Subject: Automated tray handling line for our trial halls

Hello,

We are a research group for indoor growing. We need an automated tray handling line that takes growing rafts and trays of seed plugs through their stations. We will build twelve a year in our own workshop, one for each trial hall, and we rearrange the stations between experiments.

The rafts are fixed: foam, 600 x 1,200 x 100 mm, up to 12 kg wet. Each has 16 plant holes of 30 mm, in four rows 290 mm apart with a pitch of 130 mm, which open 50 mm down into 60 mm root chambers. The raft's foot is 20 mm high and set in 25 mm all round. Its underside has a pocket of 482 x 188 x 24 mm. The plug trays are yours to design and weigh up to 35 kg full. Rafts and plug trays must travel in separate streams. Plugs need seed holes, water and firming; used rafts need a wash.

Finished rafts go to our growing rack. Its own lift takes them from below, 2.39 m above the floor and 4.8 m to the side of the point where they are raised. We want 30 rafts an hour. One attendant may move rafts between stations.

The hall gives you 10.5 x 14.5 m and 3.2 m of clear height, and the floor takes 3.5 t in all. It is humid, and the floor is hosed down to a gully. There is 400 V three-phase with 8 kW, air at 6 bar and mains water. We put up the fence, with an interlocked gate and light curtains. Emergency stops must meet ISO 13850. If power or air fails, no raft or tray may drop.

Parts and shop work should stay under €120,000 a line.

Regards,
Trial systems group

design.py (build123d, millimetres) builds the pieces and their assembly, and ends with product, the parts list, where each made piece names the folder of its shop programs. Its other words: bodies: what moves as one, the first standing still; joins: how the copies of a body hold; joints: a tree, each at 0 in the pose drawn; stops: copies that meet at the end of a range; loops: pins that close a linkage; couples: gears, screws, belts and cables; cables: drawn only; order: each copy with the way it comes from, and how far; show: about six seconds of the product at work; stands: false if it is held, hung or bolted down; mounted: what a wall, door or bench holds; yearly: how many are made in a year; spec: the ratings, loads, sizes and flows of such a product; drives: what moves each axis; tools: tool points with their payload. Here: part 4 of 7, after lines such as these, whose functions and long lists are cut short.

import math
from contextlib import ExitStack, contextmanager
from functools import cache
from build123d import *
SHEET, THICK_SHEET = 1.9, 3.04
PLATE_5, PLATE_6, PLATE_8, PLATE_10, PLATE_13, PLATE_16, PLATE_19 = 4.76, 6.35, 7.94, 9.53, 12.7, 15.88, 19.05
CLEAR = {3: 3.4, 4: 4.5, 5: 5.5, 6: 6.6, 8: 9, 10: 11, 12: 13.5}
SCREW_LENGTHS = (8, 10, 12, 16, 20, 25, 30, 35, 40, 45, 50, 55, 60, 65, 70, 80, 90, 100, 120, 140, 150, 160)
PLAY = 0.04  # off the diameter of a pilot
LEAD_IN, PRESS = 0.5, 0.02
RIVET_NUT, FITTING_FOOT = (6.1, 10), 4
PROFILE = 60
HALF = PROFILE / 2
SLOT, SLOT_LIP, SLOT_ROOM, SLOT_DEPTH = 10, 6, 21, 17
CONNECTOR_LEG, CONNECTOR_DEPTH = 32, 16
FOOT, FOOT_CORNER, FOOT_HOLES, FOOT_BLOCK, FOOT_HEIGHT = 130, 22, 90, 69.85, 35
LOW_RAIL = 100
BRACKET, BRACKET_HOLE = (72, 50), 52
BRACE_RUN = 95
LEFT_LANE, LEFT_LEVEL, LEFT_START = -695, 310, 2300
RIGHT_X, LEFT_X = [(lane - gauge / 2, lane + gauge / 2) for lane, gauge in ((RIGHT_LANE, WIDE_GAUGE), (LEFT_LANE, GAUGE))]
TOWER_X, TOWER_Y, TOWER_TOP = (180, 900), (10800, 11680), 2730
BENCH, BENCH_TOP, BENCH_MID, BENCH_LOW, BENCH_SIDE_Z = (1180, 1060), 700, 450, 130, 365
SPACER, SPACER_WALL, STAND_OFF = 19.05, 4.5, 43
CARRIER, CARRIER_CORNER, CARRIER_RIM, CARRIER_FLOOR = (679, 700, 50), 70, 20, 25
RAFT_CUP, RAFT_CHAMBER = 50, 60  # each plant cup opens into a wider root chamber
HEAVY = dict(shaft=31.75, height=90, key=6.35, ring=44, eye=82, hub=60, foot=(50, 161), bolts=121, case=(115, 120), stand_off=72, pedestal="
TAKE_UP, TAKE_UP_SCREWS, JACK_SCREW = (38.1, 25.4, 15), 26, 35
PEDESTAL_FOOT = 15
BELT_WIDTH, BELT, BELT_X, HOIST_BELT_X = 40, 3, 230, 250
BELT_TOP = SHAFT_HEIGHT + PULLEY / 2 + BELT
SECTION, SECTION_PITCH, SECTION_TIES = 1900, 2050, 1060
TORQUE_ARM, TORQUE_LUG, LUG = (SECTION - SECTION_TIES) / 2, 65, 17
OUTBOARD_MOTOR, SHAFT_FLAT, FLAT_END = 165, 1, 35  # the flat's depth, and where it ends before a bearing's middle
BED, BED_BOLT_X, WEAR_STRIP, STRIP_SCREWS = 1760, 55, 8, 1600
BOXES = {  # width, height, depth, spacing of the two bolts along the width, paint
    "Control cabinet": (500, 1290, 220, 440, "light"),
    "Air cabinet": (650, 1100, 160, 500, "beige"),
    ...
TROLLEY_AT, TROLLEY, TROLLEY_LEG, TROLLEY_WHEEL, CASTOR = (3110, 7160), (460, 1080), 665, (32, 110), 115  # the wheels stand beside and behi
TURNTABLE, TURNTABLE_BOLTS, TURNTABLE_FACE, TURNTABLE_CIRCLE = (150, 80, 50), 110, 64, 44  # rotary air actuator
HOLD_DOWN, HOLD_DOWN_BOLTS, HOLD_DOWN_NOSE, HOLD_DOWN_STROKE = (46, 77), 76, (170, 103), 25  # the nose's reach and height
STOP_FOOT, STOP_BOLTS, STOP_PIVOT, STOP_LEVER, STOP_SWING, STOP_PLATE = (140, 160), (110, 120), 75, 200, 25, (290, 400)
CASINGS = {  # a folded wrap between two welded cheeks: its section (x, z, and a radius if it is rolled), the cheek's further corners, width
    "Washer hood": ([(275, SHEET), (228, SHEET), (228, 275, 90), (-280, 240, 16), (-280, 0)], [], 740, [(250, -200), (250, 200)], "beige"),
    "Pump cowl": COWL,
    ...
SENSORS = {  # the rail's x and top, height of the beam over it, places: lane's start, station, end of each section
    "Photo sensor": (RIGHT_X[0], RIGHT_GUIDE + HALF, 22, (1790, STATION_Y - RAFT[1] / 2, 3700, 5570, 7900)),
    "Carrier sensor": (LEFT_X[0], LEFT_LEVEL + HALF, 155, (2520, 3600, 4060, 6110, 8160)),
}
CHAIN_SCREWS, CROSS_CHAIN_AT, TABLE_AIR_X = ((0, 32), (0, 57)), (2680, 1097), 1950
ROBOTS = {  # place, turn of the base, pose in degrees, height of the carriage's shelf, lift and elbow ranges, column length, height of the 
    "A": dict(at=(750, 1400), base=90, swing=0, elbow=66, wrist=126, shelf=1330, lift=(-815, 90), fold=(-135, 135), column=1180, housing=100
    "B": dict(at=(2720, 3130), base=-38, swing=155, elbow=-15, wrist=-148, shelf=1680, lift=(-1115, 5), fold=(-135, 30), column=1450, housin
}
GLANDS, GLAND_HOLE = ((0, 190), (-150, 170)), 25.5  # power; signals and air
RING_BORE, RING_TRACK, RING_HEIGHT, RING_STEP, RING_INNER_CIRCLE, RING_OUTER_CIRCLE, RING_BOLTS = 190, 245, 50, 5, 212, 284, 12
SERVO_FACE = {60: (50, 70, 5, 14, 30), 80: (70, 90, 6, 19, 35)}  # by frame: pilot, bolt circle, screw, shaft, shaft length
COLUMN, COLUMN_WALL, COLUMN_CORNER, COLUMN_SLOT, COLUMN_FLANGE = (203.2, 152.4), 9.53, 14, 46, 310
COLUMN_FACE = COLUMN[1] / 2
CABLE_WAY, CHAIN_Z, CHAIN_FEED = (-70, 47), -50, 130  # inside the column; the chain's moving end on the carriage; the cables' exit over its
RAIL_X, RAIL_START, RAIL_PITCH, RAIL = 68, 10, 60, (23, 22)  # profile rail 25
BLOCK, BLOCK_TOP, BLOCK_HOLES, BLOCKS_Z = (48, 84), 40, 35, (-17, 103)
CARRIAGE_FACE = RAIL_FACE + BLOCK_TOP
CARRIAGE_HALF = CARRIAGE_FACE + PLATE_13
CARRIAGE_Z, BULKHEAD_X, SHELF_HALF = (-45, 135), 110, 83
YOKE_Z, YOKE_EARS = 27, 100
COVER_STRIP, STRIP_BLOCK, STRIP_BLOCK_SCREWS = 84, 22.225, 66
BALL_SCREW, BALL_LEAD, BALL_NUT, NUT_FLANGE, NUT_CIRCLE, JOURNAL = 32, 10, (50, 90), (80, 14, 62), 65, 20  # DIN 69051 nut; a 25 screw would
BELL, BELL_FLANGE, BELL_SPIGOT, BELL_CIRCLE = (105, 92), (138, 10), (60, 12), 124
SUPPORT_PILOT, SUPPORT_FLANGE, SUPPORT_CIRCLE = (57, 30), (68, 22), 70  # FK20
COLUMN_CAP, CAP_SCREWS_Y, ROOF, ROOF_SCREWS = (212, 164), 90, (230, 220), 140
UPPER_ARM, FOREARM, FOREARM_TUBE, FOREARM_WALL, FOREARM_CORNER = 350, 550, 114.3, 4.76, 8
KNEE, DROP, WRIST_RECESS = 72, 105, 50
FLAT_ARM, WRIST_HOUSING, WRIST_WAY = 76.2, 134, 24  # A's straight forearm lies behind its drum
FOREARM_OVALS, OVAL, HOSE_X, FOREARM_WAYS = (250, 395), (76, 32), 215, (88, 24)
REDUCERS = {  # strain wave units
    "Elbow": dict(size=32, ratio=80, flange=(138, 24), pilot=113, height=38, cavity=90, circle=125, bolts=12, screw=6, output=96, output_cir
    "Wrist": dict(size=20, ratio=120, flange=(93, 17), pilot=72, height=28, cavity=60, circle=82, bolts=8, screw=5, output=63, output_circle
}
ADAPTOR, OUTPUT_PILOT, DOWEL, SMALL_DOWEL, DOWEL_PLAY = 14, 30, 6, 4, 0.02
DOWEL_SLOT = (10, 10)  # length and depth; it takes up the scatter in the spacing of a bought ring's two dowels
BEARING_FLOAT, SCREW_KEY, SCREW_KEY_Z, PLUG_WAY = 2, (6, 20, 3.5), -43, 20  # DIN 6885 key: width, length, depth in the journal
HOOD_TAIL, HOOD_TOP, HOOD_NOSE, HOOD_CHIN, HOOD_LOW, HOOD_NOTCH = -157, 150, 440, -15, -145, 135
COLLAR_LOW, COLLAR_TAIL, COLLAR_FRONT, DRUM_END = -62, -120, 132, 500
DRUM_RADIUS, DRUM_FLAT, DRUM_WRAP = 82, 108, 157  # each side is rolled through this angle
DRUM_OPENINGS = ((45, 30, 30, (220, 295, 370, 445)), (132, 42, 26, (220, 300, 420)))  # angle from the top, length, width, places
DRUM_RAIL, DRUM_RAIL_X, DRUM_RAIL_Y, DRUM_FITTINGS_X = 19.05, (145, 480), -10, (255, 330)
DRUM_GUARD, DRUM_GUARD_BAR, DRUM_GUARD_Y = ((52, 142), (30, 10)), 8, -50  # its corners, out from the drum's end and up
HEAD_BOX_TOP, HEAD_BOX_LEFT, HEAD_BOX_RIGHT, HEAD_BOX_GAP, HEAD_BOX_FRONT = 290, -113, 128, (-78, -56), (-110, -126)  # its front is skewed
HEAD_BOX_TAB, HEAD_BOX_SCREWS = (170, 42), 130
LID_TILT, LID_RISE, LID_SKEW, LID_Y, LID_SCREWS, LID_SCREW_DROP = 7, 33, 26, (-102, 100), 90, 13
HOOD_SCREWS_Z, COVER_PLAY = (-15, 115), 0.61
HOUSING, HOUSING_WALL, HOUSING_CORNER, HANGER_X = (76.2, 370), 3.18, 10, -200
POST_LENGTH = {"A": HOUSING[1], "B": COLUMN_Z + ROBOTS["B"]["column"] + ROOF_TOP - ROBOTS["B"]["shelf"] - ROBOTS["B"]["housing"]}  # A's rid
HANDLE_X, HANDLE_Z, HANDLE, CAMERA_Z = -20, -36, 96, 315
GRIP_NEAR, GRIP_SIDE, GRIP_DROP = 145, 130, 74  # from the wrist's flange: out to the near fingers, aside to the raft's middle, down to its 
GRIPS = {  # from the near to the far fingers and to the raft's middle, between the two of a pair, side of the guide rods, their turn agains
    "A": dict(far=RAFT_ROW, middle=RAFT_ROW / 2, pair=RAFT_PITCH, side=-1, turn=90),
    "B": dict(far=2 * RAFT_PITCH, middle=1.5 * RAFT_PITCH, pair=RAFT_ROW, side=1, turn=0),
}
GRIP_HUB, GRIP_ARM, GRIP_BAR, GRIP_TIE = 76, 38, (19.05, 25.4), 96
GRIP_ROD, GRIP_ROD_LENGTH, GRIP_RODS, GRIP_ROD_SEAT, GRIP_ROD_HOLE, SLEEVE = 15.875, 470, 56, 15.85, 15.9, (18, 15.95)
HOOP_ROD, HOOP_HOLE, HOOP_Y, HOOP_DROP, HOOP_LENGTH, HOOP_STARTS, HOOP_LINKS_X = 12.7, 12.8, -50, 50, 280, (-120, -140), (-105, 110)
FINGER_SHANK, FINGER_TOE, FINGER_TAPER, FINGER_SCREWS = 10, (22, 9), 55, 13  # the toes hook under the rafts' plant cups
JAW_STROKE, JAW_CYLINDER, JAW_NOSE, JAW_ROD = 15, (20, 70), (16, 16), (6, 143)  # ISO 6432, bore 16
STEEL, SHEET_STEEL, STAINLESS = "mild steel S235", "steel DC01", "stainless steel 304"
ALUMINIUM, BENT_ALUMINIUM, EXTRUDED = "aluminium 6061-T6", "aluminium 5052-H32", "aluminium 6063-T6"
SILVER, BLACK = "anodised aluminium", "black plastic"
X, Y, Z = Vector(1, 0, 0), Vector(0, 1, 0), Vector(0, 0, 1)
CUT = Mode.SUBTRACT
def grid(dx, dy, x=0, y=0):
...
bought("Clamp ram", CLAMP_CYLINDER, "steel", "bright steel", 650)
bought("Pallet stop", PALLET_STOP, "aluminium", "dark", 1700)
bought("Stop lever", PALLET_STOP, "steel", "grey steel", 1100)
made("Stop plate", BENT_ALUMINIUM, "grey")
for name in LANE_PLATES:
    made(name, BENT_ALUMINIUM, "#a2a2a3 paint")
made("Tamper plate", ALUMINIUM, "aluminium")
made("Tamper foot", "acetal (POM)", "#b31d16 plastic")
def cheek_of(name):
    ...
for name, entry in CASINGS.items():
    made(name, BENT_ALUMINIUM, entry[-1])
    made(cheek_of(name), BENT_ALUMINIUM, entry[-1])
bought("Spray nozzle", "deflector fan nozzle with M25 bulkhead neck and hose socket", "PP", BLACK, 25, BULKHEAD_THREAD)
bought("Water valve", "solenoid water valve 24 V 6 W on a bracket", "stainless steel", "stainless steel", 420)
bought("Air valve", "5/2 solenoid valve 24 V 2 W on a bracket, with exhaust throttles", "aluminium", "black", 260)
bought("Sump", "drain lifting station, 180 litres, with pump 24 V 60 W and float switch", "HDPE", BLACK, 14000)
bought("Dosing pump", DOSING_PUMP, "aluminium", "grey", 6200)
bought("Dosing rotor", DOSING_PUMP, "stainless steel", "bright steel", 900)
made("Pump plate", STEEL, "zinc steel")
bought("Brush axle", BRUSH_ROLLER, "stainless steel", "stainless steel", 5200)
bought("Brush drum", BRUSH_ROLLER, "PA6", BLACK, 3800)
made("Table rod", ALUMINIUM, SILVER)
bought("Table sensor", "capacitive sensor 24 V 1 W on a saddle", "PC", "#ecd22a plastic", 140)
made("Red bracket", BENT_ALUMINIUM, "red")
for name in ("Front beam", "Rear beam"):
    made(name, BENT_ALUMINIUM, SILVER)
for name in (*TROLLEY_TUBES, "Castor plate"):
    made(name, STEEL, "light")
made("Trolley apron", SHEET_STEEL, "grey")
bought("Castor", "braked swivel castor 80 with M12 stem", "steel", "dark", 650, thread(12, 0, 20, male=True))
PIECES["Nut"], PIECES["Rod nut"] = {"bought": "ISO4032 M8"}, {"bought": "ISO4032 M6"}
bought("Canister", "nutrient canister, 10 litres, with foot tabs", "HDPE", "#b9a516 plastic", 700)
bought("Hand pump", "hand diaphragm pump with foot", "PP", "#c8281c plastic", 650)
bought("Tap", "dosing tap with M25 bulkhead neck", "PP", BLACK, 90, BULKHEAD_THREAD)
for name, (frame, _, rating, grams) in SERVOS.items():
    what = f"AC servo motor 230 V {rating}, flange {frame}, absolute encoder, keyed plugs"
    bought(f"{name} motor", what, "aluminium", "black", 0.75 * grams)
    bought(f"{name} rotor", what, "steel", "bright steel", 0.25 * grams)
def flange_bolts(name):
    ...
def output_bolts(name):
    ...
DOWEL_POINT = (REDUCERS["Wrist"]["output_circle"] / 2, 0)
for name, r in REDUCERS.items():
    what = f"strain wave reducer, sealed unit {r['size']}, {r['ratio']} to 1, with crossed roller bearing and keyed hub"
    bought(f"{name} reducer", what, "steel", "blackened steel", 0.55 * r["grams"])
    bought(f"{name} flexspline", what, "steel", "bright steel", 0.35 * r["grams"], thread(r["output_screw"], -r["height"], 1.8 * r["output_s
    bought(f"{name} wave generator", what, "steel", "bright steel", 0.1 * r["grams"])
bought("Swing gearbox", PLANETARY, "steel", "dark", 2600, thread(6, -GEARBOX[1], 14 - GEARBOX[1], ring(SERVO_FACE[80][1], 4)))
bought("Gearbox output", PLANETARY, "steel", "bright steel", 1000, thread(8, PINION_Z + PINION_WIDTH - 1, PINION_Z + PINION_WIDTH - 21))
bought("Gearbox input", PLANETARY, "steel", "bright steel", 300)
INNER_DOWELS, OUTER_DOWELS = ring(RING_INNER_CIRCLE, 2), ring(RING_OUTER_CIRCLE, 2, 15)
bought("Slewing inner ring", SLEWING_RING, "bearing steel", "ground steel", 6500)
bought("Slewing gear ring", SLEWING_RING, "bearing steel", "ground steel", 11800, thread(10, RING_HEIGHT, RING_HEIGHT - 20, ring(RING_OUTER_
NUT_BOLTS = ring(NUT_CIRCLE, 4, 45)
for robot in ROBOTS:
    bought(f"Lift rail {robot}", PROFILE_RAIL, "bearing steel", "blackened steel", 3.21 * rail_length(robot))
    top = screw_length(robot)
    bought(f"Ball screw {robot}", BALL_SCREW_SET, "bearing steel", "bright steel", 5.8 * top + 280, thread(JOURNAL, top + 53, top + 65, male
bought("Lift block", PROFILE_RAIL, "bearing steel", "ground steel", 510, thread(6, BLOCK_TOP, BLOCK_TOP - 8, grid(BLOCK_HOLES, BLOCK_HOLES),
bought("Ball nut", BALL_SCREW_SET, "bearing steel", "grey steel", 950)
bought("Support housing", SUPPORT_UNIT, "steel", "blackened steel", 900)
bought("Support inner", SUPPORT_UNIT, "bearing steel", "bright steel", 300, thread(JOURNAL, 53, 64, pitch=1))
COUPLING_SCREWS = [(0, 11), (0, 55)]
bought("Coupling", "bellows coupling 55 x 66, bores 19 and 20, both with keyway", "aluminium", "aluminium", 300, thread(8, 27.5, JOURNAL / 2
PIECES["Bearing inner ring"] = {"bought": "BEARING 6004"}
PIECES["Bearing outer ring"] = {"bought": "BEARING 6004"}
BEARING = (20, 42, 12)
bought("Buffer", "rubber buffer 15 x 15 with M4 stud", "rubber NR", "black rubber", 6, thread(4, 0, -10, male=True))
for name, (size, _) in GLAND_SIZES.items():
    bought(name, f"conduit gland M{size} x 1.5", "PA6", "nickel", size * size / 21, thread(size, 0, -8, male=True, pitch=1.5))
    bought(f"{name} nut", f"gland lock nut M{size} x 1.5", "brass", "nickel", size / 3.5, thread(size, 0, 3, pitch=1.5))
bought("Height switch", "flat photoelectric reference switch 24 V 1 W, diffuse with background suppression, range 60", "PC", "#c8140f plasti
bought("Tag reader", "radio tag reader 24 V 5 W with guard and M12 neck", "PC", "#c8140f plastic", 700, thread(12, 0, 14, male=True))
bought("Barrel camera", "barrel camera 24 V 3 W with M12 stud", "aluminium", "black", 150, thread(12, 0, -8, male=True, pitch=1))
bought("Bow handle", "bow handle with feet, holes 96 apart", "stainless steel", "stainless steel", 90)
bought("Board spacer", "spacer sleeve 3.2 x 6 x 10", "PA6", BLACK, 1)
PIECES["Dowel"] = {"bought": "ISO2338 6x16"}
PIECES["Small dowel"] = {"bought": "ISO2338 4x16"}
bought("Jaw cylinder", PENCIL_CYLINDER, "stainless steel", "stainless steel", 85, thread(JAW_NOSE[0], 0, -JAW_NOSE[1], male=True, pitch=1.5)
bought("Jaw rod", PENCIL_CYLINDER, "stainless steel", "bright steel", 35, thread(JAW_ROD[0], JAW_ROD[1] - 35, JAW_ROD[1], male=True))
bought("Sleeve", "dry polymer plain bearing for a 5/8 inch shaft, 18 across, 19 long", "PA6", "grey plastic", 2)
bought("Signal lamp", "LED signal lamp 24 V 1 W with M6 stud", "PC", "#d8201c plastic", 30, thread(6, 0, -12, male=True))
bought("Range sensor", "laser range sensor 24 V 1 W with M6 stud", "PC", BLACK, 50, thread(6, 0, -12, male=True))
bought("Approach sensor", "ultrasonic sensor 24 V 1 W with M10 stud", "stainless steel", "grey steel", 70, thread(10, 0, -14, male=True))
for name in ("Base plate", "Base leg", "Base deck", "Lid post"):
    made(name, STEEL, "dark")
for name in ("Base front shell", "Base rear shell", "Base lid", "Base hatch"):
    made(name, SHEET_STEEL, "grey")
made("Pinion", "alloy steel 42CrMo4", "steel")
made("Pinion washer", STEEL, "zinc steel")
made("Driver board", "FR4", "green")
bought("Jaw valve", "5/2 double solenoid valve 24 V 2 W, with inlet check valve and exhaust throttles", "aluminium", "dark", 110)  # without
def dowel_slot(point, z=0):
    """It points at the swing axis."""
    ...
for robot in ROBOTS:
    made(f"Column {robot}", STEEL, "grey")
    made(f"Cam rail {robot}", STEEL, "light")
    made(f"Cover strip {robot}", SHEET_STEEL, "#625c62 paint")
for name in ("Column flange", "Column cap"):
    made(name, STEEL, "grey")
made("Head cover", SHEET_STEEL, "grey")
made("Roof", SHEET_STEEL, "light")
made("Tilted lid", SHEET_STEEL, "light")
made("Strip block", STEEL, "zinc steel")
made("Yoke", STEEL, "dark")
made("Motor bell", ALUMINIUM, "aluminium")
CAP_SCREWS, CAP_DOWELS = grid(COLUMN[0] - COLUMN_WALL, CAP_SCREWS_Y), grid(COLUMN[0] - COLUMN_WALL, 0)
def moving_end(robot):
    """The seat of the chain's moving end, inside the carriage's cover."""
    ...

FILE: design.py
def make_column_flange():
    with BuildPart() as flange:
        boss(COLUMN_FLANGE, 0, PLATE_16)
        holes(BELL_SPIGOT[0])
        holes(CLEAR[10], ring(RING_OUTER_CIRCLE, RING_BOLTS))
        holes(6, ring(BELL_CIRCLE, 4))
        holes(DOWEL + DOWEL_PLAY, OUTER_DOWELS[:1])
        extrude(dowel_slot(OUTER_DOWELS[1]), amount=DOWEL_SLOT[1], mode=CUT)
        holes(BUSH[0], [CABLE_WAY])
    return flange.part


BELL_OUTSIDE = [(BELL[0], -BELL[1]), (BELL[0], -BELL_FLANGE[1]), (BELL_FLANGE[0], -BELL_FLANGE[1]), (BELL_FLANGE[0], 0), (BELL_SPIGOT[0] - PLAY, 0), (BELL_SPIGOT[0] - PLAY, BELL_SPIGOT[1] - 1), (BELL_SPIGOT[0] - 2, BELL_SPIGOT[1])]
BELL_INSIDE = [(SERVO_FACE[80][0] + 1, -BELL[1]), (SERVO_FACE[80][0], LEAD_IN - BELL[1]), (SERVO_FACE[80][0], -8), (36, -8), (36, -BEARING_FLOAT), (BEARING[1], -BEARING_FLOAT), (BEARING[1], BEARING[2] - LEAD_IN), (BEARING[1] + 1, BEARING[2])]  # the lower bearing floats in an H7 seat
COUPLING_Z, BELL_WAY = 8 - BELL[1], 14


def make_motor_bell():
    with BuildPart() as bell:
        turned(*BELL_OUTSIDE, *BELL_INSIDE[::-1])
        holes(CLEAR[6], ring(BELL_CIRCLE, 4))
        tapped(6, 14, ring(SERVO_FACE[80][1], 4, 45), underside(-BELL[1]))
        boss(BELL_WAY, 0, BELL[0], [(0, COUPLING_Z + z) for _, z in COUPLING_SCREWS], Plane.XZ, CUT)  # ways for the coupling's set screws
    return bell.part


def make_yoke():
    """From the ball nut through the column's slot, and round the cover strip to the carriage; two are welded face to face."""
    bar, strip, ear = -COLUMN_FACE - 3, -COLUMN_FACE - STRIP_BLOCK + 2, COVER_STRIP / 2 + 2
    half = [(38, 38), (38, -38), (19, -56), (19, bar), (ear + 11, bar), (ear + 11, strip - 5), (ear + 21, strip - 5), (ear + 21, -CARRIAGE_FACE), (ear, -CARRIAGE_FACE), (ear, strip)]
    with BuildPart() as yoke:
        extrude(outline(symmetric(half), corner=2), amount=PLATE_16)
        holes(BALL_NUT[0])
        holes(8, NUT_BOLTS)
        tapped(6, 15, grid(YOKE_EARS, 0, y=PLATE_16 / 2), Plane.XZ.offset(CARRIAGE_FACE))
    return yoke.part


def make_column_cap():
    with BuildPart() as cap:
        extrude(rounded(*COLUMN_CAP, 4), amount=PLATE_16)
        holes(SUPPORT_PILOT[0])
        holes(6, ring(SUPPORT_CIRCLE, 4, 45))
        holes(8, grid(ROOF_SCREWS, 0))
        holes(CLEAR[5], CAP_SCREWS)
        holes(SMALL_DOWEL + DOWEL_PLAY, CAP_DOWELS)
    return cap.part


def make_head_cover():
    with BuildPart() as cover:
        pan(*COLUMN_CAP, STAND_OFF + SHEET, SHEET)
        holes(7, grid(COLUMN_CAP[0] - 50, 0, y=STAND_OFF / 2), Plane.XZ)  # vents
        boss(RIVET_NUT[0], 0, COLUMN_CAP[0], grid(LID_SCREWS, 0, y=LID_SCREW_DROP), Plane.YZ, CUT)
        holes(CLEAR[8], grid(ROOF_SCREWS, 0))
    return cover.part


def make_tilted_lid():
    """It sheds drips; z = 0 lies on the head cover."""
    (left, right), (front, back) = both(COLUMN_CAP[0] + 2 * SHEET), LID_Y
    low = LID_RISE - (right - left) * math.tan(math.radians(LID_TILT))
    with BuildPart() as lid:
        extrude(folded([(right, -2 * LID_SCREW_DROP), (right, LID_RISE), (left, low)], SHEET, Plane.XZ.offset(-back)), amount=back - front, dir=-Y)
        slope = Plane(Pos(left, 0, low) * Rot(Y=-LID_TILT))
        extrude(outline([(0, back), (-5, back), (-5, front), (LID_SKEW, front)], slope), amount=5, both=True, mode=CUT)
        holes(CLEAR[4], grid(LID_SCREWS, 0, y=-LID_SCREW_DROP), Plane.YZ)
    return lid.part


def make_roof():
    with BuildPart() as roof:
        extrude(rounded(*ROOF, 6, [(0, -15)]), amount=THICK_SHEET)
        holes(CLEAR[8], grid(ROOF_SCREWS, 0))
    return roof.part


# ================================================================ column robots: carriage, with z = 0 under its shelf and the arm along x
for name in ("Carriage plate", "Bulkhead", "Shelf", "Gusset"):
    made(name, STEEL, "black")
made("Apron", SHEET_STEEL, "black")
for name in ("Hood top", "Hood rail side", "Hood free side", "Collar", "Collar side", "Collar front", "Drum", "Drum end", "Drum guard"):
    made(name, BENT_ALUMINIUM, "amber")
for name in ("Head box front", "Head box back"):
    made(name, BENT_ALUMINIUM, "grey")
made("Drum rail", ALUMINIUM, "amber")
for name in ("Reader post A", "Reader post B", "Housing foot", "Post hanger"):
    made(name, ALUMINIUM, "grey")
made("Collar bar", ALUMINIUM, "amber")
made("Cover shim", STAINLESS, "stainless steel")
for name in REDUCERS:
    made(f"{name} adaptor", ALUMINIUM, "aluminium")
SHELF_X = BULKHEAD_X + PLATE_13

CARRIAGE_SCREWS = [*[p for x in both(2 * RAIL_X) for z in BLOCKS_Z for p in grid(BLOCK_HOLES, BLOCK_HOLES, x, z)], *grid(YOKE_EARS, PLATE_16, y=YOKE_Z + PLATE_16)]
COUNTERBORE, SCREW_SEAT = 7, 11
RAIL_SIDE_SCREWS, FREE_SIDE_SCREWS = [(0, z) for z in HOOD_SCREWS_Z], [(BULKHEAD_X + PLATE_13 / 2, z) for z in HOOD_SCREWS_Z]
HOOD_HALF = CARRIAGE_HALF + THICK_SHEET
HOOD_HOSE, DRUM_HOSE = (UPPER_ARM - 70, 0), (85, 80)
DRUM_START, DRUM_AXIS = COLLAR_FRONT + THICK_SHEET, HOOD_TOP - DRUM_RADIUS
HEAD_BOX_POINTS = grid(HEAD_BOX_SCREWS, 0, y=HOOD_TOP - 25)
BULKHEAD_WAY, BUSH = (105, 70), (24, 21)  # the bush's seat and bore
bought("Cable bush", "grommet for a 24 hole", "rubber EPDM", "black rubber", 2)
POST_SCREWS, POST_WAY = grid(36, 24, y=25), 12.5
COLLAR_SCREWS = [(y, ROBOTS["A"]["housing"] + z) for y, z in POST_SCREWS]


def make_carriage_plate():
    with BuildPart() as plate:
        block((-BULKHEAD_X, BULKHEAD_X), (-CARRIAGE_HALF, -CARRIAGE_FACE), CARRIAGE_Z)
        with Locations(Plane.XZ.offset(CARRIAGE_HALF)), Locations(*CARRIAGE_SCREWS):
            CounterBoreHole(CLEAR[6] / 2, SCREW_SEAT / 2, COUNTERBORE)
        holes(6, RAIL_SIDE_SCREWS, Plane.XZ)
        holes(4, grid(HANDLE, 0, HANDLE_X, HANDLE_Z), Plane.XZ)
    return plate.part


def make_bulkhead():
    with BuildPart() as plate:
        block((BULKHEAD_X, SHELF_X), (-CARRIAGE_HALF, CARRIAGE_HALF - COVER_PLAY), CARRIAGE_Z)
        holes(BUSH[0], [BULKHEAD_WAY], Plane.YZ)  # cable way
        tapped(6, 12, [(-x, z) for x, z in FREE_SIDE_SCREWS], Plane((0, CARRIAGE_HALF - COVER_PLAY, 0), x_dir=-X, z_dir=Y))
    return plate.part


def make_cable_bush():
    with BuildPart() as bush:
        boss(BUSH[0] + 2 * PRESS, -PLATE_10, 0)
        boss(BUSH[0] + 5, 0, 2)
        holes(BUSH[1])
    return bush.part


def make_cover_shim():
    """Slid in once the cover is on, so that its screws clamp through solid metal"""
    with BuildPart() as shim:
        block((BULKHEAD_X, SHELF_X), (CARRIAGE_HALF - COVER_PLAY, CARRIAGE_HALF), CARRIAGE_Z)
        holes(CLEAR[6], FREE_SIDE_SCREWS, Plane.XZ)
    return shim.part


def make_shelf():
    with BuildPart() as shelf:
        block((SHELF_X, UPPER_ARM), both(2 * SHELF_HALF), (0, PLATE_16))
        boss(2 * SHELF_HALF, 0, PLATE_16, [(UPPER_ARM, 0)])
        holes(REDUCERS["Elbow"]["pilot"], [(UPPER_ARM, 0)])
        holes(6, [(UPPER_ARM + x, y) for x, y in flange_bolts("Elbow")])
    return shelf.part


def make_gusset():
    end = UPPER_ARM - 50
    with BuildPart() as gusset:
        extrude(outline([(SHELF_X, PLATE_16), (end, PLATE_16), (end, PLATE_16 + 15), (SHELF_X + 15, CARRIAGE_Z[1] - 10), (SHELF_X, CARRIAGE_Z[1] - 10)], Plane.XZ), amount=PLATE_8 / 2, both=True)
    return gusset.part


def adaptor_profile(name):
    """Outside and inside from the reducer's end, as (diameter, z)."""
    r, pilot = REDUCERS[name], SERVO_FACE[60][0]
    return [(r["cavity"] - 1, -3), (r["cavity"] - PLAY, -2.5), (r["cavity"] - PLAY, 0), (r["flange"][0], 0), (r["flange"][0], ADAPTOR)], [(pilot, -3), (pilot, ADAPTOR - LEAD_IN), (pilot + 1, ADAPTOR)]


def make_adaptor(name):
    outside, inside = adaptor_profile(name)
    with BuildPart() as adaptor:
        turned(*outside, *inside[::-1])
        holes(CLEAR[REDUCERS[name]["screw"]], flange_bolts(name))
        holes(5, ring(SERVO_FACE[60][1], 4, 45))
    return adaptor.part


def make_hood_top():
    with BuildPart() as top:
        extrude(folded([(HOOD_NOSE, HOOD_CHIN), (HOOD_NOSE, HOOD_TOP), (HOOD_TAIL, HOOD_TOP), (HOOD_TAIL, HOOD_LOW)], THICK_SHEET), amount=CARRIAGE_HALF, both=True)
        extrude(rounded(COLUMN[0] + 52, COLUMN[1] + 48, 8, [(-12, -8)], Plane.XY.offset(HOOD_TOP)), amount=-THICK_SHEET, mode=CUT)  # round the column and its chain
        boss(CLEAR[5], -THICK_SHEET, 0, CHAIN_SCREWS, moving_end("B"), CUT)
        holes(GLAND_HOLE, [HOOD_HOSE])
    return top.part


def hood_side(screws, *chin):
    with BuildPart() as side:
        extrude(outline([(HOOD_TAIL, HOOD_LOW), *chin, (HOOD_NOSE, HOOD_TOP), (HOOD_TAIL, HOOD_TOP)], Plane.XZ, 7), amount=THICK_SHEET)
        holes(CLEAR[6], screws, Plane.XZ)
    return side.part


def make_hood_rail_side():
    return hood_side(RAIL_SIDE_SCREWS, (HOOD_NOTCH, HOOD_LOW), (HOOD_NOTCH, HOOD_CHIN), (HOOD_NOSE, HOOD_CHIN))  # the forearm folds back into this notch


def make_hood_free_side():
    return hood_side(FREE_SIDE_SCREWS, (HOOD_NOSE, HOOD_LOW))


def make_apron():
    """Closes the hood's notch, just outside the folded forearm."""
    half = CARRIAGE_HALF - 2
    with BuildPart() as apron:
        extrude(folded([(HOOD_NOTCH, -half), (HOOD_NOTCH + half, 0), (HOOD_NOTCH, half)], THICK_SHEET, Plane.XY), amount=-HOOD_LOW, dir=-Z)
    return apron.part


def make_collar():
    with BuildPart() as collar:
        extrude(folded([(COLLAR_TAIL, CARRIAGE_HALF), (COLLAR_TAIL, -HOOD_HALF), (COLLAR_FRONT, -HOOD_HALF)], THICK_SHEET, Plane.XY.offset(COLLAR_LOW)), amount=HOOD_TOP - COLLAR_LOW, dir=Z)
        boss(CLEAR[6], 0, HOOD_HALF, RAIL_SIDE_SCREWS, Plane.XZ, CUT)
        boss(CLEAR[4], 0, HOOD_HALF, grid(HANDLE, 0, HANDLE_X, HANDLE_Z), Plane.XZ, CUT)
        holes(CLEAR[6], COLLAR_SCREWS, Plane.YZ)
    return collar.part


def make_collar_bar():
    """Stiffens the collar where the reader's post is screwed on"""
    inner = COLLAR_TAIL + THICK_SHEET
    with BuildPart() as bar:
        block((inner, inner + PLATE_10), (2 - CARRIAGE_FACE, CARRIAGE_HALF), (ROBOTS["A"]["housing"], HOOD_TOP))
        holes(6, COLLAR_SCREWS, Plane.YZ)
    return bar.part


def make_collar_side():
    with BuildPart() as side:
        block((COLLAR_TAIL, COLLAR_FRONT), (CARRIAGE_HALF, HOOD_HALF), (COLLAR_LOW, HOOD_TOP))
        holes(CLEAR[6], FREE_SIDE_SCREWS, Plane.XZ)
        holes(CLEAR[5], CHAIN_SCREWS, moving_end("A"))
        holes(CLEAR[4], HEAD_BOX_POINTS, Plane.XZ)
    return side.part


def make_collar_front():
    """A portal over the shelf and its gussets."""
    half = [(SHELF_HALF + 2, CARRIAGE_Z[1] - 5), (SHELF_HALF + 2, HOOD_CHIN), (HOOD_HALF, HOOD_CHIN), (HOOD_HALF, HOOD_TOP)]
    with BuildPart() as front:
        extrude(outline(symmetric(half), Plane.YZ.offset(COLLAR_FRONT)), amount=THICK_SHEET, dir=X)
        holes(BUSH[0], [BULKHEAD_WAY], Plane.YZ)  # cable way
    return front.part


def head_box_wall(*path):
    extrude(folded(path, SHEET, Plane.XY.offset(HOOD_TOP)), amount=HEAD_BOX_TOP - HOOD_TOP, dir=Z)


def make_head_box_front():
    """The head box stands on the collar, and shields the rails where the upper blocks run on to them."""
    with BuildPart() as wall:
        head_box_wall((HEAD_BOX_GAP[1], HEAD_BOX_FRONT[0]), (HEAD_BOX_RIGHT, HEAD_BOX_FRONT[1]), (HEAD_BOX_RIGHT, CARRIAGE_HALF - SHEET))
        front = wall.faces().filter_by(GeomType.PLANE).sort_by(SortBy.AREA)[-4:].sort_by(Axis.Y)[0]
        boss(13, -SHEET, 0, [(60, 55)], Plane(front.center(), x_dir=Z.cross(front.normal_at()), z_dir=front.normal_at()), CUT)  # for the grease gun
    return wall.part


def make_head_box_back():
    with BuildPart() as wall:
        head_box_wall((HEAD_BOX_RIGHT, CARRIAGE_HALF), (HEAD_BOX_LEFT, CARRIAGE_HALF), (HEAD_BOX_LEFT, HEAD_BOX_FRONT[0]), (HEAD_BOX_GAP[0], HEAD_BOX_FRONT[0]))
        block(both(HEAD_BOX_TAB[0]), (CARRIAGE_HALF - SHEET, CARRIAGE_HALF), (HOOD_TOP - HEAD_BOX_TAB[1], HOOD_TOP))
        holes(RIVET_NUT[0], HEAD_BOX_POINTS, Plane.XZ)
    return wall.part


def drum_side(angle):
    """The plane that touches the drum on the rails' side, so far round from its top."""
    return Plane(Pos(0, -DRUM_FLAT / 2, DRUM_AXIS) * Rot(X=angle) * Pos(Z=DRUM_RADIUS))


def drum_section(x, wall=0):
    """It is open underneath, for the shelf."""
    out, down = [2 * DRUM_RADIUS * f(math.radians(DRUM_WRAP)) for f in (math.sin, math.cos)]
    with BuildSketch(Plane.YZ.offset(x).shift_origin((x, 0, DRUM_AXIS))) as section:
        SlotCenterToCenter(DRUM_FLAT, 2 * DRUM_RADIUS)
        if wall:
            SlotCenterToCenter(DRUM_FLAT, 2 * (DRUM_RADIUS - wall), mode=CUT)
            Polygon(*symmetric([(DRUM_FLAT / 2 + out, down), (DRUM_FLAT / 2, 0)]), align=None, mode=CUT)
    return section.sketch


def make_drum():
    with BuildPart() as drum:
        extrude(drum_section(DRUM_START, SHEET), amount=DRUM_END - DRUM_START, dir=X)
        for angle, length, width, places in DRUM_OPENINGS:
            extrude(openings(length, width, [(x, 0) for x in places], drum_side(angle)), amount=6, both=True, mode=CUT)
    return drum.part


def make_drum_end():
    with BuildPart() as end:
        extrude(drum_section(DRUM_END), amount=SHEET, dir=X)
        holes(GLAND_HOLE, [DRUM_HOSE], Plane.YZ.offset(DRUM_END))
    return end.part


def make_drum_rail():
    """Carries the lamp and both sensors."""
    with BuildPart() as rail:
        block(DRUM_RAIL_X, both(DRUM_RAIL), both(2 * DRUM_RAIL, -DRUM_RAIL / 2))
        tapped(6, 13, [(x, 0) for x in DRUM_FITTINGS_X], Plane.XY.offset(DRUM_RAIL / 2))
        tapped(10, 16, [(0, 0)], Plane.YZ.offset(DRUM_RAIL_X[1]))
    return rail.part


def make_drum_guard():
    ((far, top), (near, low)), bar = DRUM_GUARD, DRUM_GUARD_BAR
    with BuildPart() as guard:
        extrude(outline([(0, low), (near, low), (far, top), (0, top), (0, top - bar), (far - bar - 1, top - bar), (near - bar + 1, low + bar), (0, low + bar)], Plane.XZ, 2), amount=PLATE_6 / 2, both=True)
    return guard.part


def make_reader_post(robot):
    with BuildPart() as tube:
        extrude(box_section(HOUSING[0], HOUSING[0], HOUSING_WALL, HOUSING_CORNER), amount=POST_LENGTH[robot])
        if robot == "A":
            boss(CLEAR[6], 0, HOUSING[0], POST_SCREWS, Plane.YZ, CUT)
            boss(POST_WAY, -HOUSING[0], 0, POST_SCREWS, Plane.YZ, CUT)  # ways for the screws and their key
        else:
            boss(12, -HOUSING[0], 0, [(0, CAMERA_Z)], Plane.YZ, CUT)  # M12 x 1 for the camera
    return tube.part


def make_post_hanger():
    start, end = HANGER_X - HOUSING[0] / 2, ROOF_SCREWS / 2 + 20
    with BuildPart() as hanger:
        extrude(rounded(end - start, HOUSING[0], HOUSING_CORNER, [((start + end) / 2, 0)]), amount=PLATE_13)
        holes(CLEAR[8], grid(ROOF_SCREWS, 0))
    return hanger.part


def make_housing_foot():
    with BuildPart() as foot:
        extrude(rounded(HOUSING[0], HOUSING[0], HOUSING_CORNER), amount=PLATE_10)
        holes(12)
    return foot.part


# ================================================================ column robots: forearm, each tube along its own z with x on the outer side of the bend
for name in ("Forearm tube", "Forearm knee", "Forearm drop", "Forearm cap", "Flat arm", "Flat arm cap", "Wrist housing", "Wrist plate"):
    made(name, ALUMINIUM, "amber")
made("Clamp ring", STEEL, "zinc steel")
MITRE = 22.5
FOREARM_CUTS = {"Forearm tube": (-FOREARM_TUBE / 2 + 5, FOREARM - KNEE, 0, MITRE), "Forearm knee": (0, KNEE * math.sqrt(2), -MITRE, MITRE), "Forearm drop": (0, DROP, -MITRE, 0)}  # from, to, mitres


def forearm_piece(name):
    start, end, first, last = FOREARM_CUTS[name]
    extrude(box_section(FOREARM_TUBE, FOREARM_TUBE, FOREARM_WALL, FOREARM_CORNER), amount=2 * FOREARM, both=True)
    for z, angle, keep in ((start, first, Keep.TOP), (end, last, Keep.BOTTOM)):
        split(bisect_by=Plane((0, 0, z), z_dir=(-math.tan(math.radians(angle)), 0, 1)), keep=keep)


def forearm_ovals():
    with BuildSketch(Plane.XZ) as ovals:
        with Locations(*[(0, z) for z in FOREARM_OVALS]):
            SlotOverall(*OVAL, rotation=90)
    return ovals.sketch


def forearm_holes():
    boss(OUTPUT_PILOT, 0, FOREARM_TUBE, plane=Plane.YZ, mode=CUT)
    boss(CLEAR[10], 0, FOREARM_TUBE, output_bolts("Elbow"), Plane.YZ, CUT)
    boss(GLAND_HOLE, 0, FOREARM_TUBE, [(0, HOSE_X)], Plane.YZ, CUT)
    boss(FOREARM_WAYS[0], -FOREARM_TUBE, 0, plane=Plane.YZ, mode=CUT)  # way for the clamp ring and the key
    boss(FOREARM_WAYS[1], -FOREARM_TUBE, 0, [(0, FOREARM_OVALS[1])], Plane.YZ, CUT)  # way for the jaws' air lines


def make_forearm_tube():
    with BuildPart() as tube:
        forearm_piece("Forearm tube")
        extrude(forearm_ovals(), amount=FOREARM_TUBE, both=True, mode=CUT)
        forearm_holes()
    return tube.part


FLAT_ARM_ENDS = (FOREARM_CUTS["Forearm tube"][0], FOREARM - FOREARM_TUBE / 2)


def make_flat_arm():
    start, end = FLAT_ARM_ENDS
    with BuildPart() as tube:
        extrude(box_section(FLAT_ARM, FOREARM_TUBE, FOREARM_WALL, FOREARM_CORNER, Plane.XY.offset(start)), amount=end - start)
        forearm_holes()
    return tube.part


def make_wrist_housing():
    with BuildPart() as tube:
        extrude(box_section(FOREARM_TUBE, FOREARM_TUBE, FOREARM_WALL, FOREARM_CORNER), amount=-WRIST_HOUSING)
        boss(WRIST_WAY, -FOREARM_TUBE, 0, [(0, 10 - FLAT_ARM / 2)], Plane.YZ, CUT)
    return tube.part


def make_forearm_knee():
    with BuildPart() as tube:
        forearm_piece("Forearm knee")
    return tube.part


def make_forearm_drop():
    with BuildPart() as tube:
        forearm_piece("Forearm drop")
    return tube.part


def make_forearm_cap(height=FOREARM_TUBE):
    with BuildPart() as cap:
        extrude(rounded(height, FOREARM_TUBE, FOREARM_CORNER), amount=PLATE_5)
    return cap.part


def make_wrist_plate():
    """It bears on two walls of the tube; the play to the other two takes up the tube's tolerance."""
    play = 0.5
    side = FOREARM_TUBE - 2 * FOREARM_WALL - play
    with BuildPart() as plate:
        extrude(rounded(side, side, 5, [(play / 2, play / 2)]), amount=PLATE_13)
        extrude(rounded(62, 62, 5), amount=PLATE_13, mode=CUT)
        block((-side, 0), both(PLUG_WAY), (0, PLATE_13), CUT)  # the motor goes in with its plug on
        holes(5, flange_bolts("Wrist"))
    return plate.part


def make_clamp_ring():
    with BuildPart() as washer:
        boss(86, 0, PLATE_10)
        holes(CLEAR[10], output_bolts("Elbow"))
        holes(32)
    return washer.part


# ================================================================ column robots: rod gripper, with its guide rods along x on z = 0
for name in ("Gripper hub", "Gripper tie", "Crosshead A", "Crosshead B", "Hoop link"):
    made(name, ALUMINIUM, "amber")
made("Finger", STAINLESS, "black")
FINGER_HOOK = GRIP_DROP + RAFT_CUP - GRIP_BAR[1] / 2


def gripper_outline():
    near, far = HOOP_Y - 18, GRIP_SIDE + GRIP_TIE / 2
    with BuildSketch() as sketch:
        Circle(GRIP_HUB / 2)
        with Locations((0, (near + far) / 2)):
            Rectangle(GRIP_ARM, far - near)
        fillet(sketch.vertices().filter_by_position(Axis.X, *both(GRIP_ARM + 1)), 10)
    return sketch.sketch


def make_gripper_hub():
    """Both faces are alike: robot A carries it the other way up."""
    with BuildPart() as hub:
        extrude(gripper_outline(), amount=GRIP_BAR[1] / 2, both=True)
        holes(OUTPUT_PILOT)
        holes(DOWEL + DOWEL_PLAY, [DOWEL_POINT])
        holes(CLEAR[6], output_bolts("Wrist"))
        holes(GRIP_ROD_SEAT, grid(GRIP_RODS, 0, GRIP_SIDE), Plane.YZ)
        holes(JAW_NOSE[0], [(GRIP_SIDE, 0)], Plane.YZ)
        holes(HOOP_HOLE, [(HOOP_Y, 0)], Plane.YZ)
        boss(8, -GRIP_SIDE - GRIP_RODS / 2, -GRIP_SIDE - GRIP_TIE / 2, plane=Plane.XZ, mode=CUT)  # a set screw keeps the outer guide rod in, and the tie the other
    return hub.part


@cache
def make_rod(diameter, length):
    with BuildPart() as rod:
        boss(diameter, 0, length)
        chamfer(rod.edges().filter_by(GeomType.CIRCLE), LEAD_IN)
    return rod.part


def make_hoop_link():
    with BuildPart() as link:
        extrude(openings(HOOP_DROP + 22, 22, [(HOOP_DROP / 2, 0)]), amount=PLATE_10 / 2, both=True)
        holes(HOOP_HOLE, [(0, 0), (HOOP_DROP, 0)])
    return link.part


def make_gripper_tie():
    """Two set screws lock it on the guide rods; it carries the far jaw's cylinder."""
    with BuildPart() as tie:
        block(both(GRIP_BAR[0]), both(GRIP_TIE), both(GRIP_BAR[1]))
        holes(GRIP_ROD_HOLE, grid(GRIP_RODS, 0), Plane.YZ)
        holes(JAW_NOSE[0], plane=Plane.YZ)
        for side in (-1, 1):
            boss(8, side * GRIP_RODS / 2, side * GRIP_TIE / 2, plane=Plane.XZ, mode=CUT)
    return tie.part


def crosshead_ends(robot):
    return [Plane((0, side * (GRIPS[robot]["pair"] - PLATE_8) / 2, 0), x_dir=Z, z_dir=Y * side) for side in (-1, 1)]


def make_crosshead(robot):
    with BuildPart() as bar:
        block(both(GRIP_BAR[0]), both(GRIPS[robot]["pair"] - PLATE_8), both(GRIP_BAR[1]))
        holes(SLEEVE[0], grid(GRIP_RODS, 0), Plane.YZ)
        holes(CLEAR[6], plane=Plane.YZ)
        for end in crosshead_ends(robot):
            tapped(4, 10, grid(FINGER_SCREWS, 0), end)
    return bar.part


def make_finger():
    """It drops through a plant cup; the jaw's stroke then takes its toe, at +x, under the cup's rim."""
    (toe, rise), (width, height) = FINGER_TOE, GRIP_BAR
    back, front, tip = -toe / 2, FINGER_SHANK - toe / 2, -FINGER_HOOK - rise
    with BuildPart() as finger:
        extrude(outline([(back, height / 2), (back, tip + 6), (back + 6, tip), (toe / 2 - 6, tip), (toe / 2, tip + 5), (toe / 2, -FINGER_HOOK), (front, -FINGER_HOOK), (front, -FINGER_TAPER), (width / 2, -height / 2), (width / 2, height / 2)], Plane.XZ, 0.5), amount=PLATE_8 / 2, both=True)
        holes(CLEAR[4], grid(0, FINGER_SCREWS), Plane.XZ)
    return finger.part


# ================================================================ putting it together
# Set screws, the pinions' screws, the needle holders and all screws on moving parts are set with medium thread locker
# Arms, belts and pulleys have no guards of their own: the line runs inside the site's interlocked fence, which has light curtains at the bay, the table's end and the tower
PLACES, BODIES, ORDER = {}, {"frame": []}, [[]]
JOINS, JOINTS, STOPS, COUPLES, DRIVES, TOOLS, CABLES, ANCHORED, LOOPS = [], [], [], [], [], [], [], [], []
HERE = Location()


def on(origin, x_dir=X, z_dir=Z):
    return Plane(origin, x_dir=x_dir, z_dir=z_dir).location


def level(z):
    return Plane.XY.offset(z)


def behind(sheet):
    """The far side of a sheet under z = 0, with y as on the near side."""
    return Plane((0, 0, -sheet), x_dir=-X, z_dir=-Z)


def join(kind, first, *others):
    JOINS.extend([first, other, kind] for other in others)


def reach(length):
    """The longest stock screw within this length."""
    return max(n for n in SCREW_LENGTHS if n <= length)

class Site:
    """A frame of reference on one body, in which pieces are put in their order of assembly."""

    def __init__(self, place=HERE, body="frame"):
        self.place, self.body = place, body

    def at(self, place=HERE, body=None):
        return Site(self.place * place, body or self.body)

    def point(self, *p):
        return [round(v, 3) for v in (self.place * Pos(*p)).position]

    def way(self, v):
        return [round(c, 6) for c in (self.place * Pos(v)).position - self.place.position]

    def add(self, name, place=HERE):
        PLACES.setdefault(name, []).append(self.place * place)
        copy = f"{name}-{len(PLACES[name])}"
        BODIES.setdefault(self.body, []).append(copy)
        return copy

    def step(self, copies, way=Z, travel=70, **more):
        ORDER[-1].append({"put": list(copies), "from": self.way(way), "travel": round(travel), **more})
        return copies

    def put(self, name, place=HERE, way=Z, travel=70):
        return self.step([self.add(name, place)], way, travel)[0]

    def lead(self, name, place, *moves):
        """Puts a piece that comes round a corner; the moves run from its place outward."""
        copy = self.add(name, place)
        ORDER[-1].append({"put": [copy], "path": [self.way(move) for move in moves]})
        return copy

    @contextmanager
    def aside(self, way=Z, travel=70):
        """What is put meanwhile is built on the bench, and goes in as one."""
        ORDER.append([])
        yield
        steps = ORDER.pop()
        name = next(s for s in steps if "put" in s)["put"][0].lstrip("@") + " group"
        ORDER[-1].append({"group": name, "steps": steps})
        self.step(["@" + name], way, travel)

    def screws(self, size, length, points, plane, sunk=False, beyond=2):
        """Their heads bear on the plane."""
        name = f"{'Sunk' if sunk else 'Cap'} screw M{size}x{length}"
        PIECES[name] = {"bought": f"{'ISO10642' if sunk else 'ISO4762'} M{size}x{length}", "finish": "zinc steel"}
        return [self.put(name, plane.location * Pos(x, y), plane.z_dir, length + beyond) for x, y in points]

    @contextmanager
    def bolted(self, points, grip, sunk=False, beyond=2, travel=20):
        """What is put meanwhile is held on the profiles under z = 0 by M8 screws and hammer nuts."""
        up = Vector(self.way(Z))
        for x, y in points:
            mouth = Vector(self.point(x, y, 0))
            nut = FLOOR.add("Hammer nut", on(mouth - up * SLOT_LIP, member_at(mouth - up * HALF, up).way, up))
            FLOOR.step([nut], up, travel, turn={"at": list(mouth), "axis": list(up), "angle": 90})
        yield
        self.screws(8, reach(grip + SLOT_DEPTH - 0.5), points, level(grip), sunk, beyond)

    def bolt_on(self, name, points, grip):
        with self.bolted(points, grip):
            return self.put(name, travel=40)

    def rivet_nuts(self, sheet, points, z=0):
        join("crimp", sheet, *[self.put("Rivet nut", Pos(x, y, z), travel=15) for x, y in points])

    def spacers(self, length, points, z=0, travel=20):
        for x, y in points:
            self.put(cut("Spacer", length, ALUMINIUM, "aluminium"), Pos(x, y, z), travel=travel)

    def joint(self, name, kind, place=HERE, axis=Z, span=None, **more):
        """Returns the site that the joint moves."""
        moved = self.at(place, name)
        JOINTS.append({"name": name, "type": kind, "on": self.body, "moves": name, "at": moved.point(0, 0, 0), "axis": moved.way(axis), **({"range": list(span)} if span else {}), **more})
        return moved

    def via(self, x, y, z, way):
        """A point of a cable."""
        return [self.body, self.point(x, y, z), self.way(way.normalized())]


FLOOR = Site()


def drive(site, motor, rated, peak, speed, **more):
    DRIVES.append({"joint": site.body, "by": list(motor), "rated": rated, "peak": peak, "speed": speed, **more})


def couple(follower, leader, between, **more):
    COUPLES.append({"follows": follower.body, "drive": leader.body, "between": list(between), **more})


def stops(site, span, *pairs):
    STOPS.extend({"joint": site.body, "at": end, "between": list(pair)} for end, pair in zip(span, pairs))


def cable(diameter, *through, finish="black rubber"):
    CABLES.append({"d": diameter, "finish": finish, "through": list(through)})


# ---------------------------------------------------------------- profile frames
MEMBERS, CORNERS = [], []


class Member:
    def __init__(self, copy, start, way, length):
        self.copy, self.start, self.way, self.length = copy, start, way, length
        self.box = [(min(a, b) - HALF * (not w), max(a, b) + HALF * (not w)) for a, b, w in zip(start, start + way * length, way)]

    def meets(self, box):
        return all(a0 < b1 - 0.5 and b0 < a1 - 0.5 for (a0, a1), (b0, b1) in zip(self.box, box))

    def carries(self, node):
        return self.meets([both(2, v) for v in node]) and (Vector(node) - self.start).cross(self.way).length < 0.2

    def ends(self):
        """Each end face, with the way into the profile."""
        return (self.start, self.way), (self.start + self.way * self.length, -self.way)


def member_at(node, across):
    node = tuple(node)
    return next((m for m in MEMBERS if m.carries(node) and abs(m.way.dot(across)) < 0.1), None)


def is_free(box):
    return not any(m.meets(box) for m in MEMBERS)


def connector(name, corner, along, side, *members):
    half = math.radians(CONNECTORS[name] / 2)
    out = along * math.cos(half) + side * math.sin(half)
    sideways = [s for s in (along.cross(side) * 37, side.cross(along) * 37) if (corner + s).Z > HALF and is_free([both(50, v) for v in corner + out * 40 + s])]
    join("clamp", FLOOR.lead(name, on(corner, along, side), out * 26, *sideways[:1]), *members)


def connect(member, face, inward, host):
    """One connector, in the corner that has room and shows least."""
    for side in sorted((host.way, -host.way), key=lambda s: s.dot(Vector(1, -1, 1))):
        corner = face + side * HALF
        room = tuple(corner + (side + inward) * 28)
        if side.Z < 0 and corner.Z < LOW_RAIL:  # the foot is in the way
            continue
        if host.carries(tuple(corner - inward * HALF + side * (CONNECTOR_LEG + 20))) and is_free([both(50, v) for v in room]) and all(math.dist(room, c) > 20 for c in CORNERS):
            CORNERS.append(room)
            return connector("Connector", corner, inward, side, member.copy, host.copy)
    raise ValueError(f"no room for a connector at {face}")


def erect(member):
    for face, inward in member.ends():
        if host := member_at(face - inward * HALF, inward):
            connect(member, face, inward, host)
    near = [(low - 2, high + 2) for low, high in member.box]
    for other in (m for m in MEMBERS if m.meets(near)):
        for face, inward in other.ends():
            if member.carries(tuple(face - inward * HALF)) and abs(member.way.dot(inward)) < 0.1:
                connect(other, face, inward, member)
    MEMBERS.append(member)
    return member.copy


def post(x, y, top):
    length = round(top - FOOT_HEIGHT)
    foot = FLOOR.at(Pos(x, y))
    with foot.aside():
        copy = foot.put(cut("Post", length, EXTRUDED, "yellow"), Pos(Z=FOOT_HEIGHT))
        foot.put("Foot block", way=-Z)
        ANCHORED.append(foot.put("Foot plate", way=-Z))
        foot.screws(12, 60, [(0, 0)], underside(), sunk=True)
    return erect(Member(copy, Vector(x, y, FOOT_HEIGHT), Z, length))


def castor_leg(x, y, top):
    length, leg = round(top - CASTOR), FLOOR.at(Pos(x, y, CASTOR))
    with leg.aside():
        copy = leg.put(cut("Post", length, EXTRUDED, "yellow"))
        leg.put("Castor", way=-Z)
    return erect(Member(copy, Vector(x, y, CASTOR), Z, length))


def bar(a, b, silver=False):
    """A profile between two nodes of the centre lines; it stops half a profile short of each."""
    a, b = Vector(a), Vector(b)
    way, length = (b - a).normalized(), round((b - a).length) - PROFILE
    name = cut("Silver rail", length, EXTRUDED, SILVER) if silver else cut("Rail", length, EXTRUDED, "yellow")
    member = Member(None, a + way * HALF, way, length)
    moves = (Z * TOWER_TOP, *[side * 70 for side in (-Y, Y, X, -X, Z, -Z)])
    come = next(s for s in moves if not s.dot(way) and is_free([(low + min(0, v), high + max(0, v)) for (low, high), v in zip(member.box, s)])).normalized()
    member.copy = FLOOR.put(name, on(member.start, come, way), come)
    return erect(member)


def brace(x, y, under, side=-Y):
    """From one side of a post to the underside of a rail."""
    foot, up, out = Vector(x, y, under - BRACE_RUN) + side * HALF, (side + Z).normalized(), (side - Z).normalized()
    copy, head, heel = FLOOR.put("Brace", on(foot, out, up), Z.cross(side)), foot + up * BRACE_LENGTH, HALF * math.sqrt(2)
    connector("Brace connector", foot - Z * heel, up, out, copy, member_at(foot - side * HALF, side).copy)
    connector("Brace connector", head + side * heel, -up, out, copy, member_at(head + Z * HALF, Z).copy)


def across(xs, y, *levels, silver=False):
    return [bar((a, y, z), (b, y, z), silver) for z in levels for a, b in zip(xs, xs[1:])]


def along(x, ys, *levels):
    return [bar((x, a, z), (x, b, z)) for z in levels for a, b in zip(ys, ys[1:])]


def strut(x, y, z0, z1):
    return bar((x, y, z0), (x, y, z1))


def posts(xs, ys, top):
    return [post(x, y, top) for x in xs for y in ys]


def stand(xs, ys, top, *levels):
    """Posts with rails all round at the top and at these levels."""
    posts(xs, ys, top)
    for y in ys:
        across(xs, y, *levels, top - HALF)
    for x in xs:
        along(x, ys, *levels, top - HALF)


def earth_stud(site):
    """The site lies on the inner face of a cabinet's sheet."""
    site.screws(8, 16, [(0, 0)], underside(-SHEET))
    site.put("Earth terminal", travel=20)
    site.put("Nut", Pos(Z=FITTING_FOOT), travel=20)


def cabinet(name, place):
    site, (width, _, depth, bolts, _), live = FLOOR.at(place), BOXES[name], name == "Control cabinet"
    back = site.bolt_on(f"{name} back", grid(bolts, 0), SHEET)
    site.rivet_nuts(back, lid_screws(name), depth - SHEET)
    if live:
        earth_stud(site.at(Pos(*EARTH_STUD, SHEET) * Rot(Z=90)))
    if name in ENTRIES:
        join("press", site.put(f"{name} entry", way=-Y, travel=10), back)  # its lip snaps in behind the sheet
    for item in (item for item in GEAR if GEAR[item][0] == name):
        site.rivet_nuts(back, gear_screws(item), SHEET)
        site.put(item, Pos(Z=SHEET), travel=depth)
        site.screws(4, 12, gear_screws(item), level(SHEET + GEAR_EAR))
    if live:
        for turn in (0, 180):
            join("glue", site.at(Rot(Z=turn)).put("Cabinet seal", Pos(width / 2 - 4, 0), X, 10), back)
        for y in VENTS_Y:
            rear = site.at(Pos(0, y) * Rot(Y=180))
            rear.rivet_nuts(back, HOOD_SCREWS)
            site.put("Vent hood", Pos(0, y), -Z)
            rear.screws(4, 12, HOOD_SCREWS, level(FITTING_FOOT))
    with site.aside(travel=depth) if live else ExitStack():
        cover = site.put(f"{name} cover", travel=depth)
        if live:
            earth_stud(site.at(on((SHEET - width / 2, EARTH_STUD[1], depth / 2), Y, X)))
    site.screws(4, 12, lid_screws(name), level(depth))
    if name in COVER_UNITS:
        unit, points = COVER_UNITS[name]
        site.rivet_nuts(cover, points, depth)
        site.put(unit, Pos(Z=depth), travel=30)
        site.screws(4, 12, points, level(depth + FITTING_FOOT))


def panel(name, place):
    return FLOOR.at(place).bolt_on(name, PANELS[name][2], SHEET)


def fitting(name, place):
    return FLOOR.at(place).bolt_on(name, [(0, 0)], FITTING_FOOT)


def end_cap(point, outward=Z):
    inside = tuple(Vector(point) - outward * 5)
    join("press", FLOOR.put("End cap", on(point, X, outward), outward, 15), next(m.copy for m in MEMBERS if m.carries(inside)))


def corner_bracket(corner, first, second):
    """Its legs lie along these two ways."""
    one, other, hole = FLOOR.at(on(corner, first, second)), FLOOR.at(on(corner, second, first)), [(BRACKET_HOLE, 0)]
    with one.bolted(hole, THICK_SHEET), other.bolted(hole, THICK_SHEET):
        one.put("Corner bracket", way=(X + Z).normalized(), travel=15)


def weld_casing(site, name):
    join("weld", site.put(name), *[site.put(cheek_of(name), Pos(0, y), Y * math.copysign(1, y)) for y in both(CASINGS[name][2] + SHEET)])  # TIG


def casing(name, place):
    site = FLOOR.at(place)
    with site.bolted(CASINGS[name][3], SHEET), site.aside(travel=40):
        weld_casing(site, name)


def turntable(name, face, outward, heading, span):
    """A rotary actuator on a profile's side; returns the site on its table."""
    side, case = FLOOR.at(on(face, Z.cross(outward), outward)), FLOOR.at(Pos(Vector(face) + outward * (TURNTABLE[1] / 2)))
    table = case.joint(name, "hinge", Rot(Z=heading), span=span)
    with side.bolted(grid(TURNTABLE_BOLTS, 0), TURNTABLE[1]):
        unit = case.step([case.add("Rotary actuator", on((0, 0, 0), Z.cross(outward))), table.add("Rotary table")], outward, 30)
    drive(table, unit, 4.5, 5.5, 60)
    return table.at(Pos(Z=TURNTABLE_TOP))


def hold_downs(station, places, y, z, work=None):
    """Their noses meet a carrier before the stroke ends. work: the carrier that lies under them on a bench."""
    travel = round(z + HOLD_DOWN_NOSE[1] - BENCH_TOP - SHEET - CARRIER[2], 2) if work else HOLD_DOWN_STROKE
    for k, (x, heading) in enumerate(places):
        site, span = FLOOR.at(Pos(x, y, z)), (-travel, 0)
        ram = site.joint(f"{station} clamp {k + 1}", "slide", Rot(Z=heading), span=span)
        with site.bolted(grid(HOLD_DOWN_BOLTS, 0), 8):
            unit = site.step([site.add("Clamp cylinder"), ram.add("Clamp ram")])
        stops(ram, span, (unit[1], work) if work else unit, unit)
        drive(ram, unit, 300, 360, 100)


def pallet_stop(name, site):
    """Its lever rises into a carrier's way."""
    lever = site.joint(name, "hinge", Pos(Z=STOP_PIVOT), -X, (0, STOP_SWING))
    drive(lever, site.step([site.add("Pallet stop"), lever.add("Stop lever")], travel=30), 10, 12, 120)


# ---------------------------------------------------------------- belt drives: x along the shafts, y from the idler to the drive, z = 0 on the profiles
def shaft_set(site, name, shaft, motor=None):
    size, gauge, belts, motor_x, pulley, keyed = SHAFTS[shaft]
    turning, pulleys, unit = site.joint(name, "hinge", on((0, 0, size["height"]), Z, X)), [], None

    def lock(*places, seat=0 if keyed else SHAFT_FLAT):
        turning.step([turning.add("Set screw", on((size["shaft"] / 2 - seat + 12, 0, z), Y, X)) for z in places], X, 20)

    def key(z):
        if keyed:
            turning.put(size["key_name"], Pos(key_depth(size) - size["shaft"] / 2 - size["key"], 0, z), -X, 10)

    def slide_on_motor(travel):
        key(motor_x)
        parts = site.step([site.add(motor, Pos(motor_x, 0)), turning.add(f"{motor} output", Pos(Z=motor_x))], X, travel)
        lock(*both(2 * OUTPUT_SCREW_Z, motor_x))
        return parts

    with site.bolted(grid(gauge, size["bolts"]), PEDESTAL_FOOT, beyond=BELT_TOP), site.aside(travel=220):
        turning.put(shaft)
        for x in belts:
            if motor and x > motor_x:
                unit = slide_on_motor(gauge)
            key(x)
            pulleys.append(turning.put(pulley, Pos(Z=x), Z if x >= 0 else -Z, 260))
            lock(x + SET_SCREW_Z)
        for x, side in zip(both(gauge), (-1, 1)):
            site.step([site.add(f"{size['pedestal']} housing", Pos(x, 0)), turning.add(f"{size['pedestal']} insert", on((0, 0, x), X, Z * -side))], X * side, 160)
            lock(x - side * INSERT_SCREW_Z, seat=0)
        if motor:
            unit = unit or slide_on_motor(120)
    if motor:
        arm = site.at(Pos(motor_x, 0))
        with arm.bolted([(0, -TORQUE_ARM)], PLATE_8):
            arm.put("Torque arm", way=X, travel=60)
        arm.screws(8, 25, [(0, -TORQUE_LUG)], level(PLATE_8 + LUG))
    if not motor or size is HEAVY:
        for x in both(gauge):
            take_up(site.at(Pos(x, 0) * Rot(Z=0 if motor else 180) * Pos(0, -size["foot"][1] / 2)), not motor)
    return turning, pulleys, unit


def take_up(site, jacks):
    """The site lies at the end of a pedestal's foot. Without jack screws the block is a stop under it."""
    _, length, height = TAKE_UP
    seat = site.at(Pos(0, length / 2 - (JACK_SCREW if jacks else length)))
    with seat.bolted([(0, 0)], height, sunk=True):
        seat.put("Take-up block", way=-Y, travel=10)
    if jacks:
        seat.screws(6, JACK_SCREW, grid(TAKE_UP_SCREWS, 0, y=height / 2), Plane.XZ.offset(length / 2))


def shaft_pair(site, name, belt, motor, shaft):
    """The idler and the driven shaft of one belt drive."""
    return shaft_set(site, f"{name} idler", "Idler shaft" if shaft == "Drive shaft" else shaft), shaft_set(site.at(Pos(0, BELTS[belt])), f"{name} shaft", shaft, motor)


def thread_belts(site, belt, shaft, pair):
    """Returns the driven shaft, its gearmotor, and its pulleys with their belts."""
    (idler, idle_pulleys, _), (driven, pulleys, unit) = pair
    loops = [site.add(belt, Pos(x, 0)) for x in SHAFTS[shaft][2]]
    ORDER[-1].append({"put": loops, "in_place": "threaded"})  # the hoist's open belts butt between their two clamps, the others are welded endless; the jack screws stretch them
    for *wheels, loop in zip(idle_pulleys, pulleys, loops):
        couple(idler, driven, wheels, belt=loop)
    return driven, unit, list(zip(pulleys, loops))


def lane(name, x, start, z, shaft):
    """Three conveyor sections in a row."""
    for k in range(3):
        y = start + k * SECTION_PITCH
        for tie in both(SECTION_TIES, y + SECTION / 2):
            if not member_at((x, tie, z), Y):
                across(both(SHAFTS[shaft][1], x), tie, z)
        site = FLOOR.at(Pos(x, y, z + HALF))
        pair = shaft_pair(site, f"{name} {k + 1}", "Lane belt", "Lane gearmotor", shaft)
        for side, turn in zip(both(2 * BELT_X), (180, 0)):
            bed = site.at(Pos(side, SECTION / 2) * Rot(Z=turn))
            bed.rivet_nuts(bed.bolt_on("Belt bed", grid(0, SECTION_TIES, BED_BOLT_X), THICK_SHEET), grid(0, STRIP_SCREWS), BED_TOP)
            bed.put("Wear strip", Pos(Z=BED_TOP))
            bed.screws(4, 16, grid(0, STRIP_SCREWS), level(BED_TOP + WEAR_STRIP - 0.5), sunk=True)
        driven, motor, _ = thread_belts(site, "Loading belt" if y == LEFT_START else "Lane belt", shaft, pair)
        drive(driven, motor, 20, 35, 280)


def lane_sensors(name):
    """A load's leading edge cuts the beam; the inverter then creeps and stops."""
    x, z, _, places = SENSORS[name]
    for y in places:
        fitting(name, Pos(x, y, z))


def riding(name, place, span):
    return FLOOR.joint(name, "slide", place, Y, span, lifts_off=True)
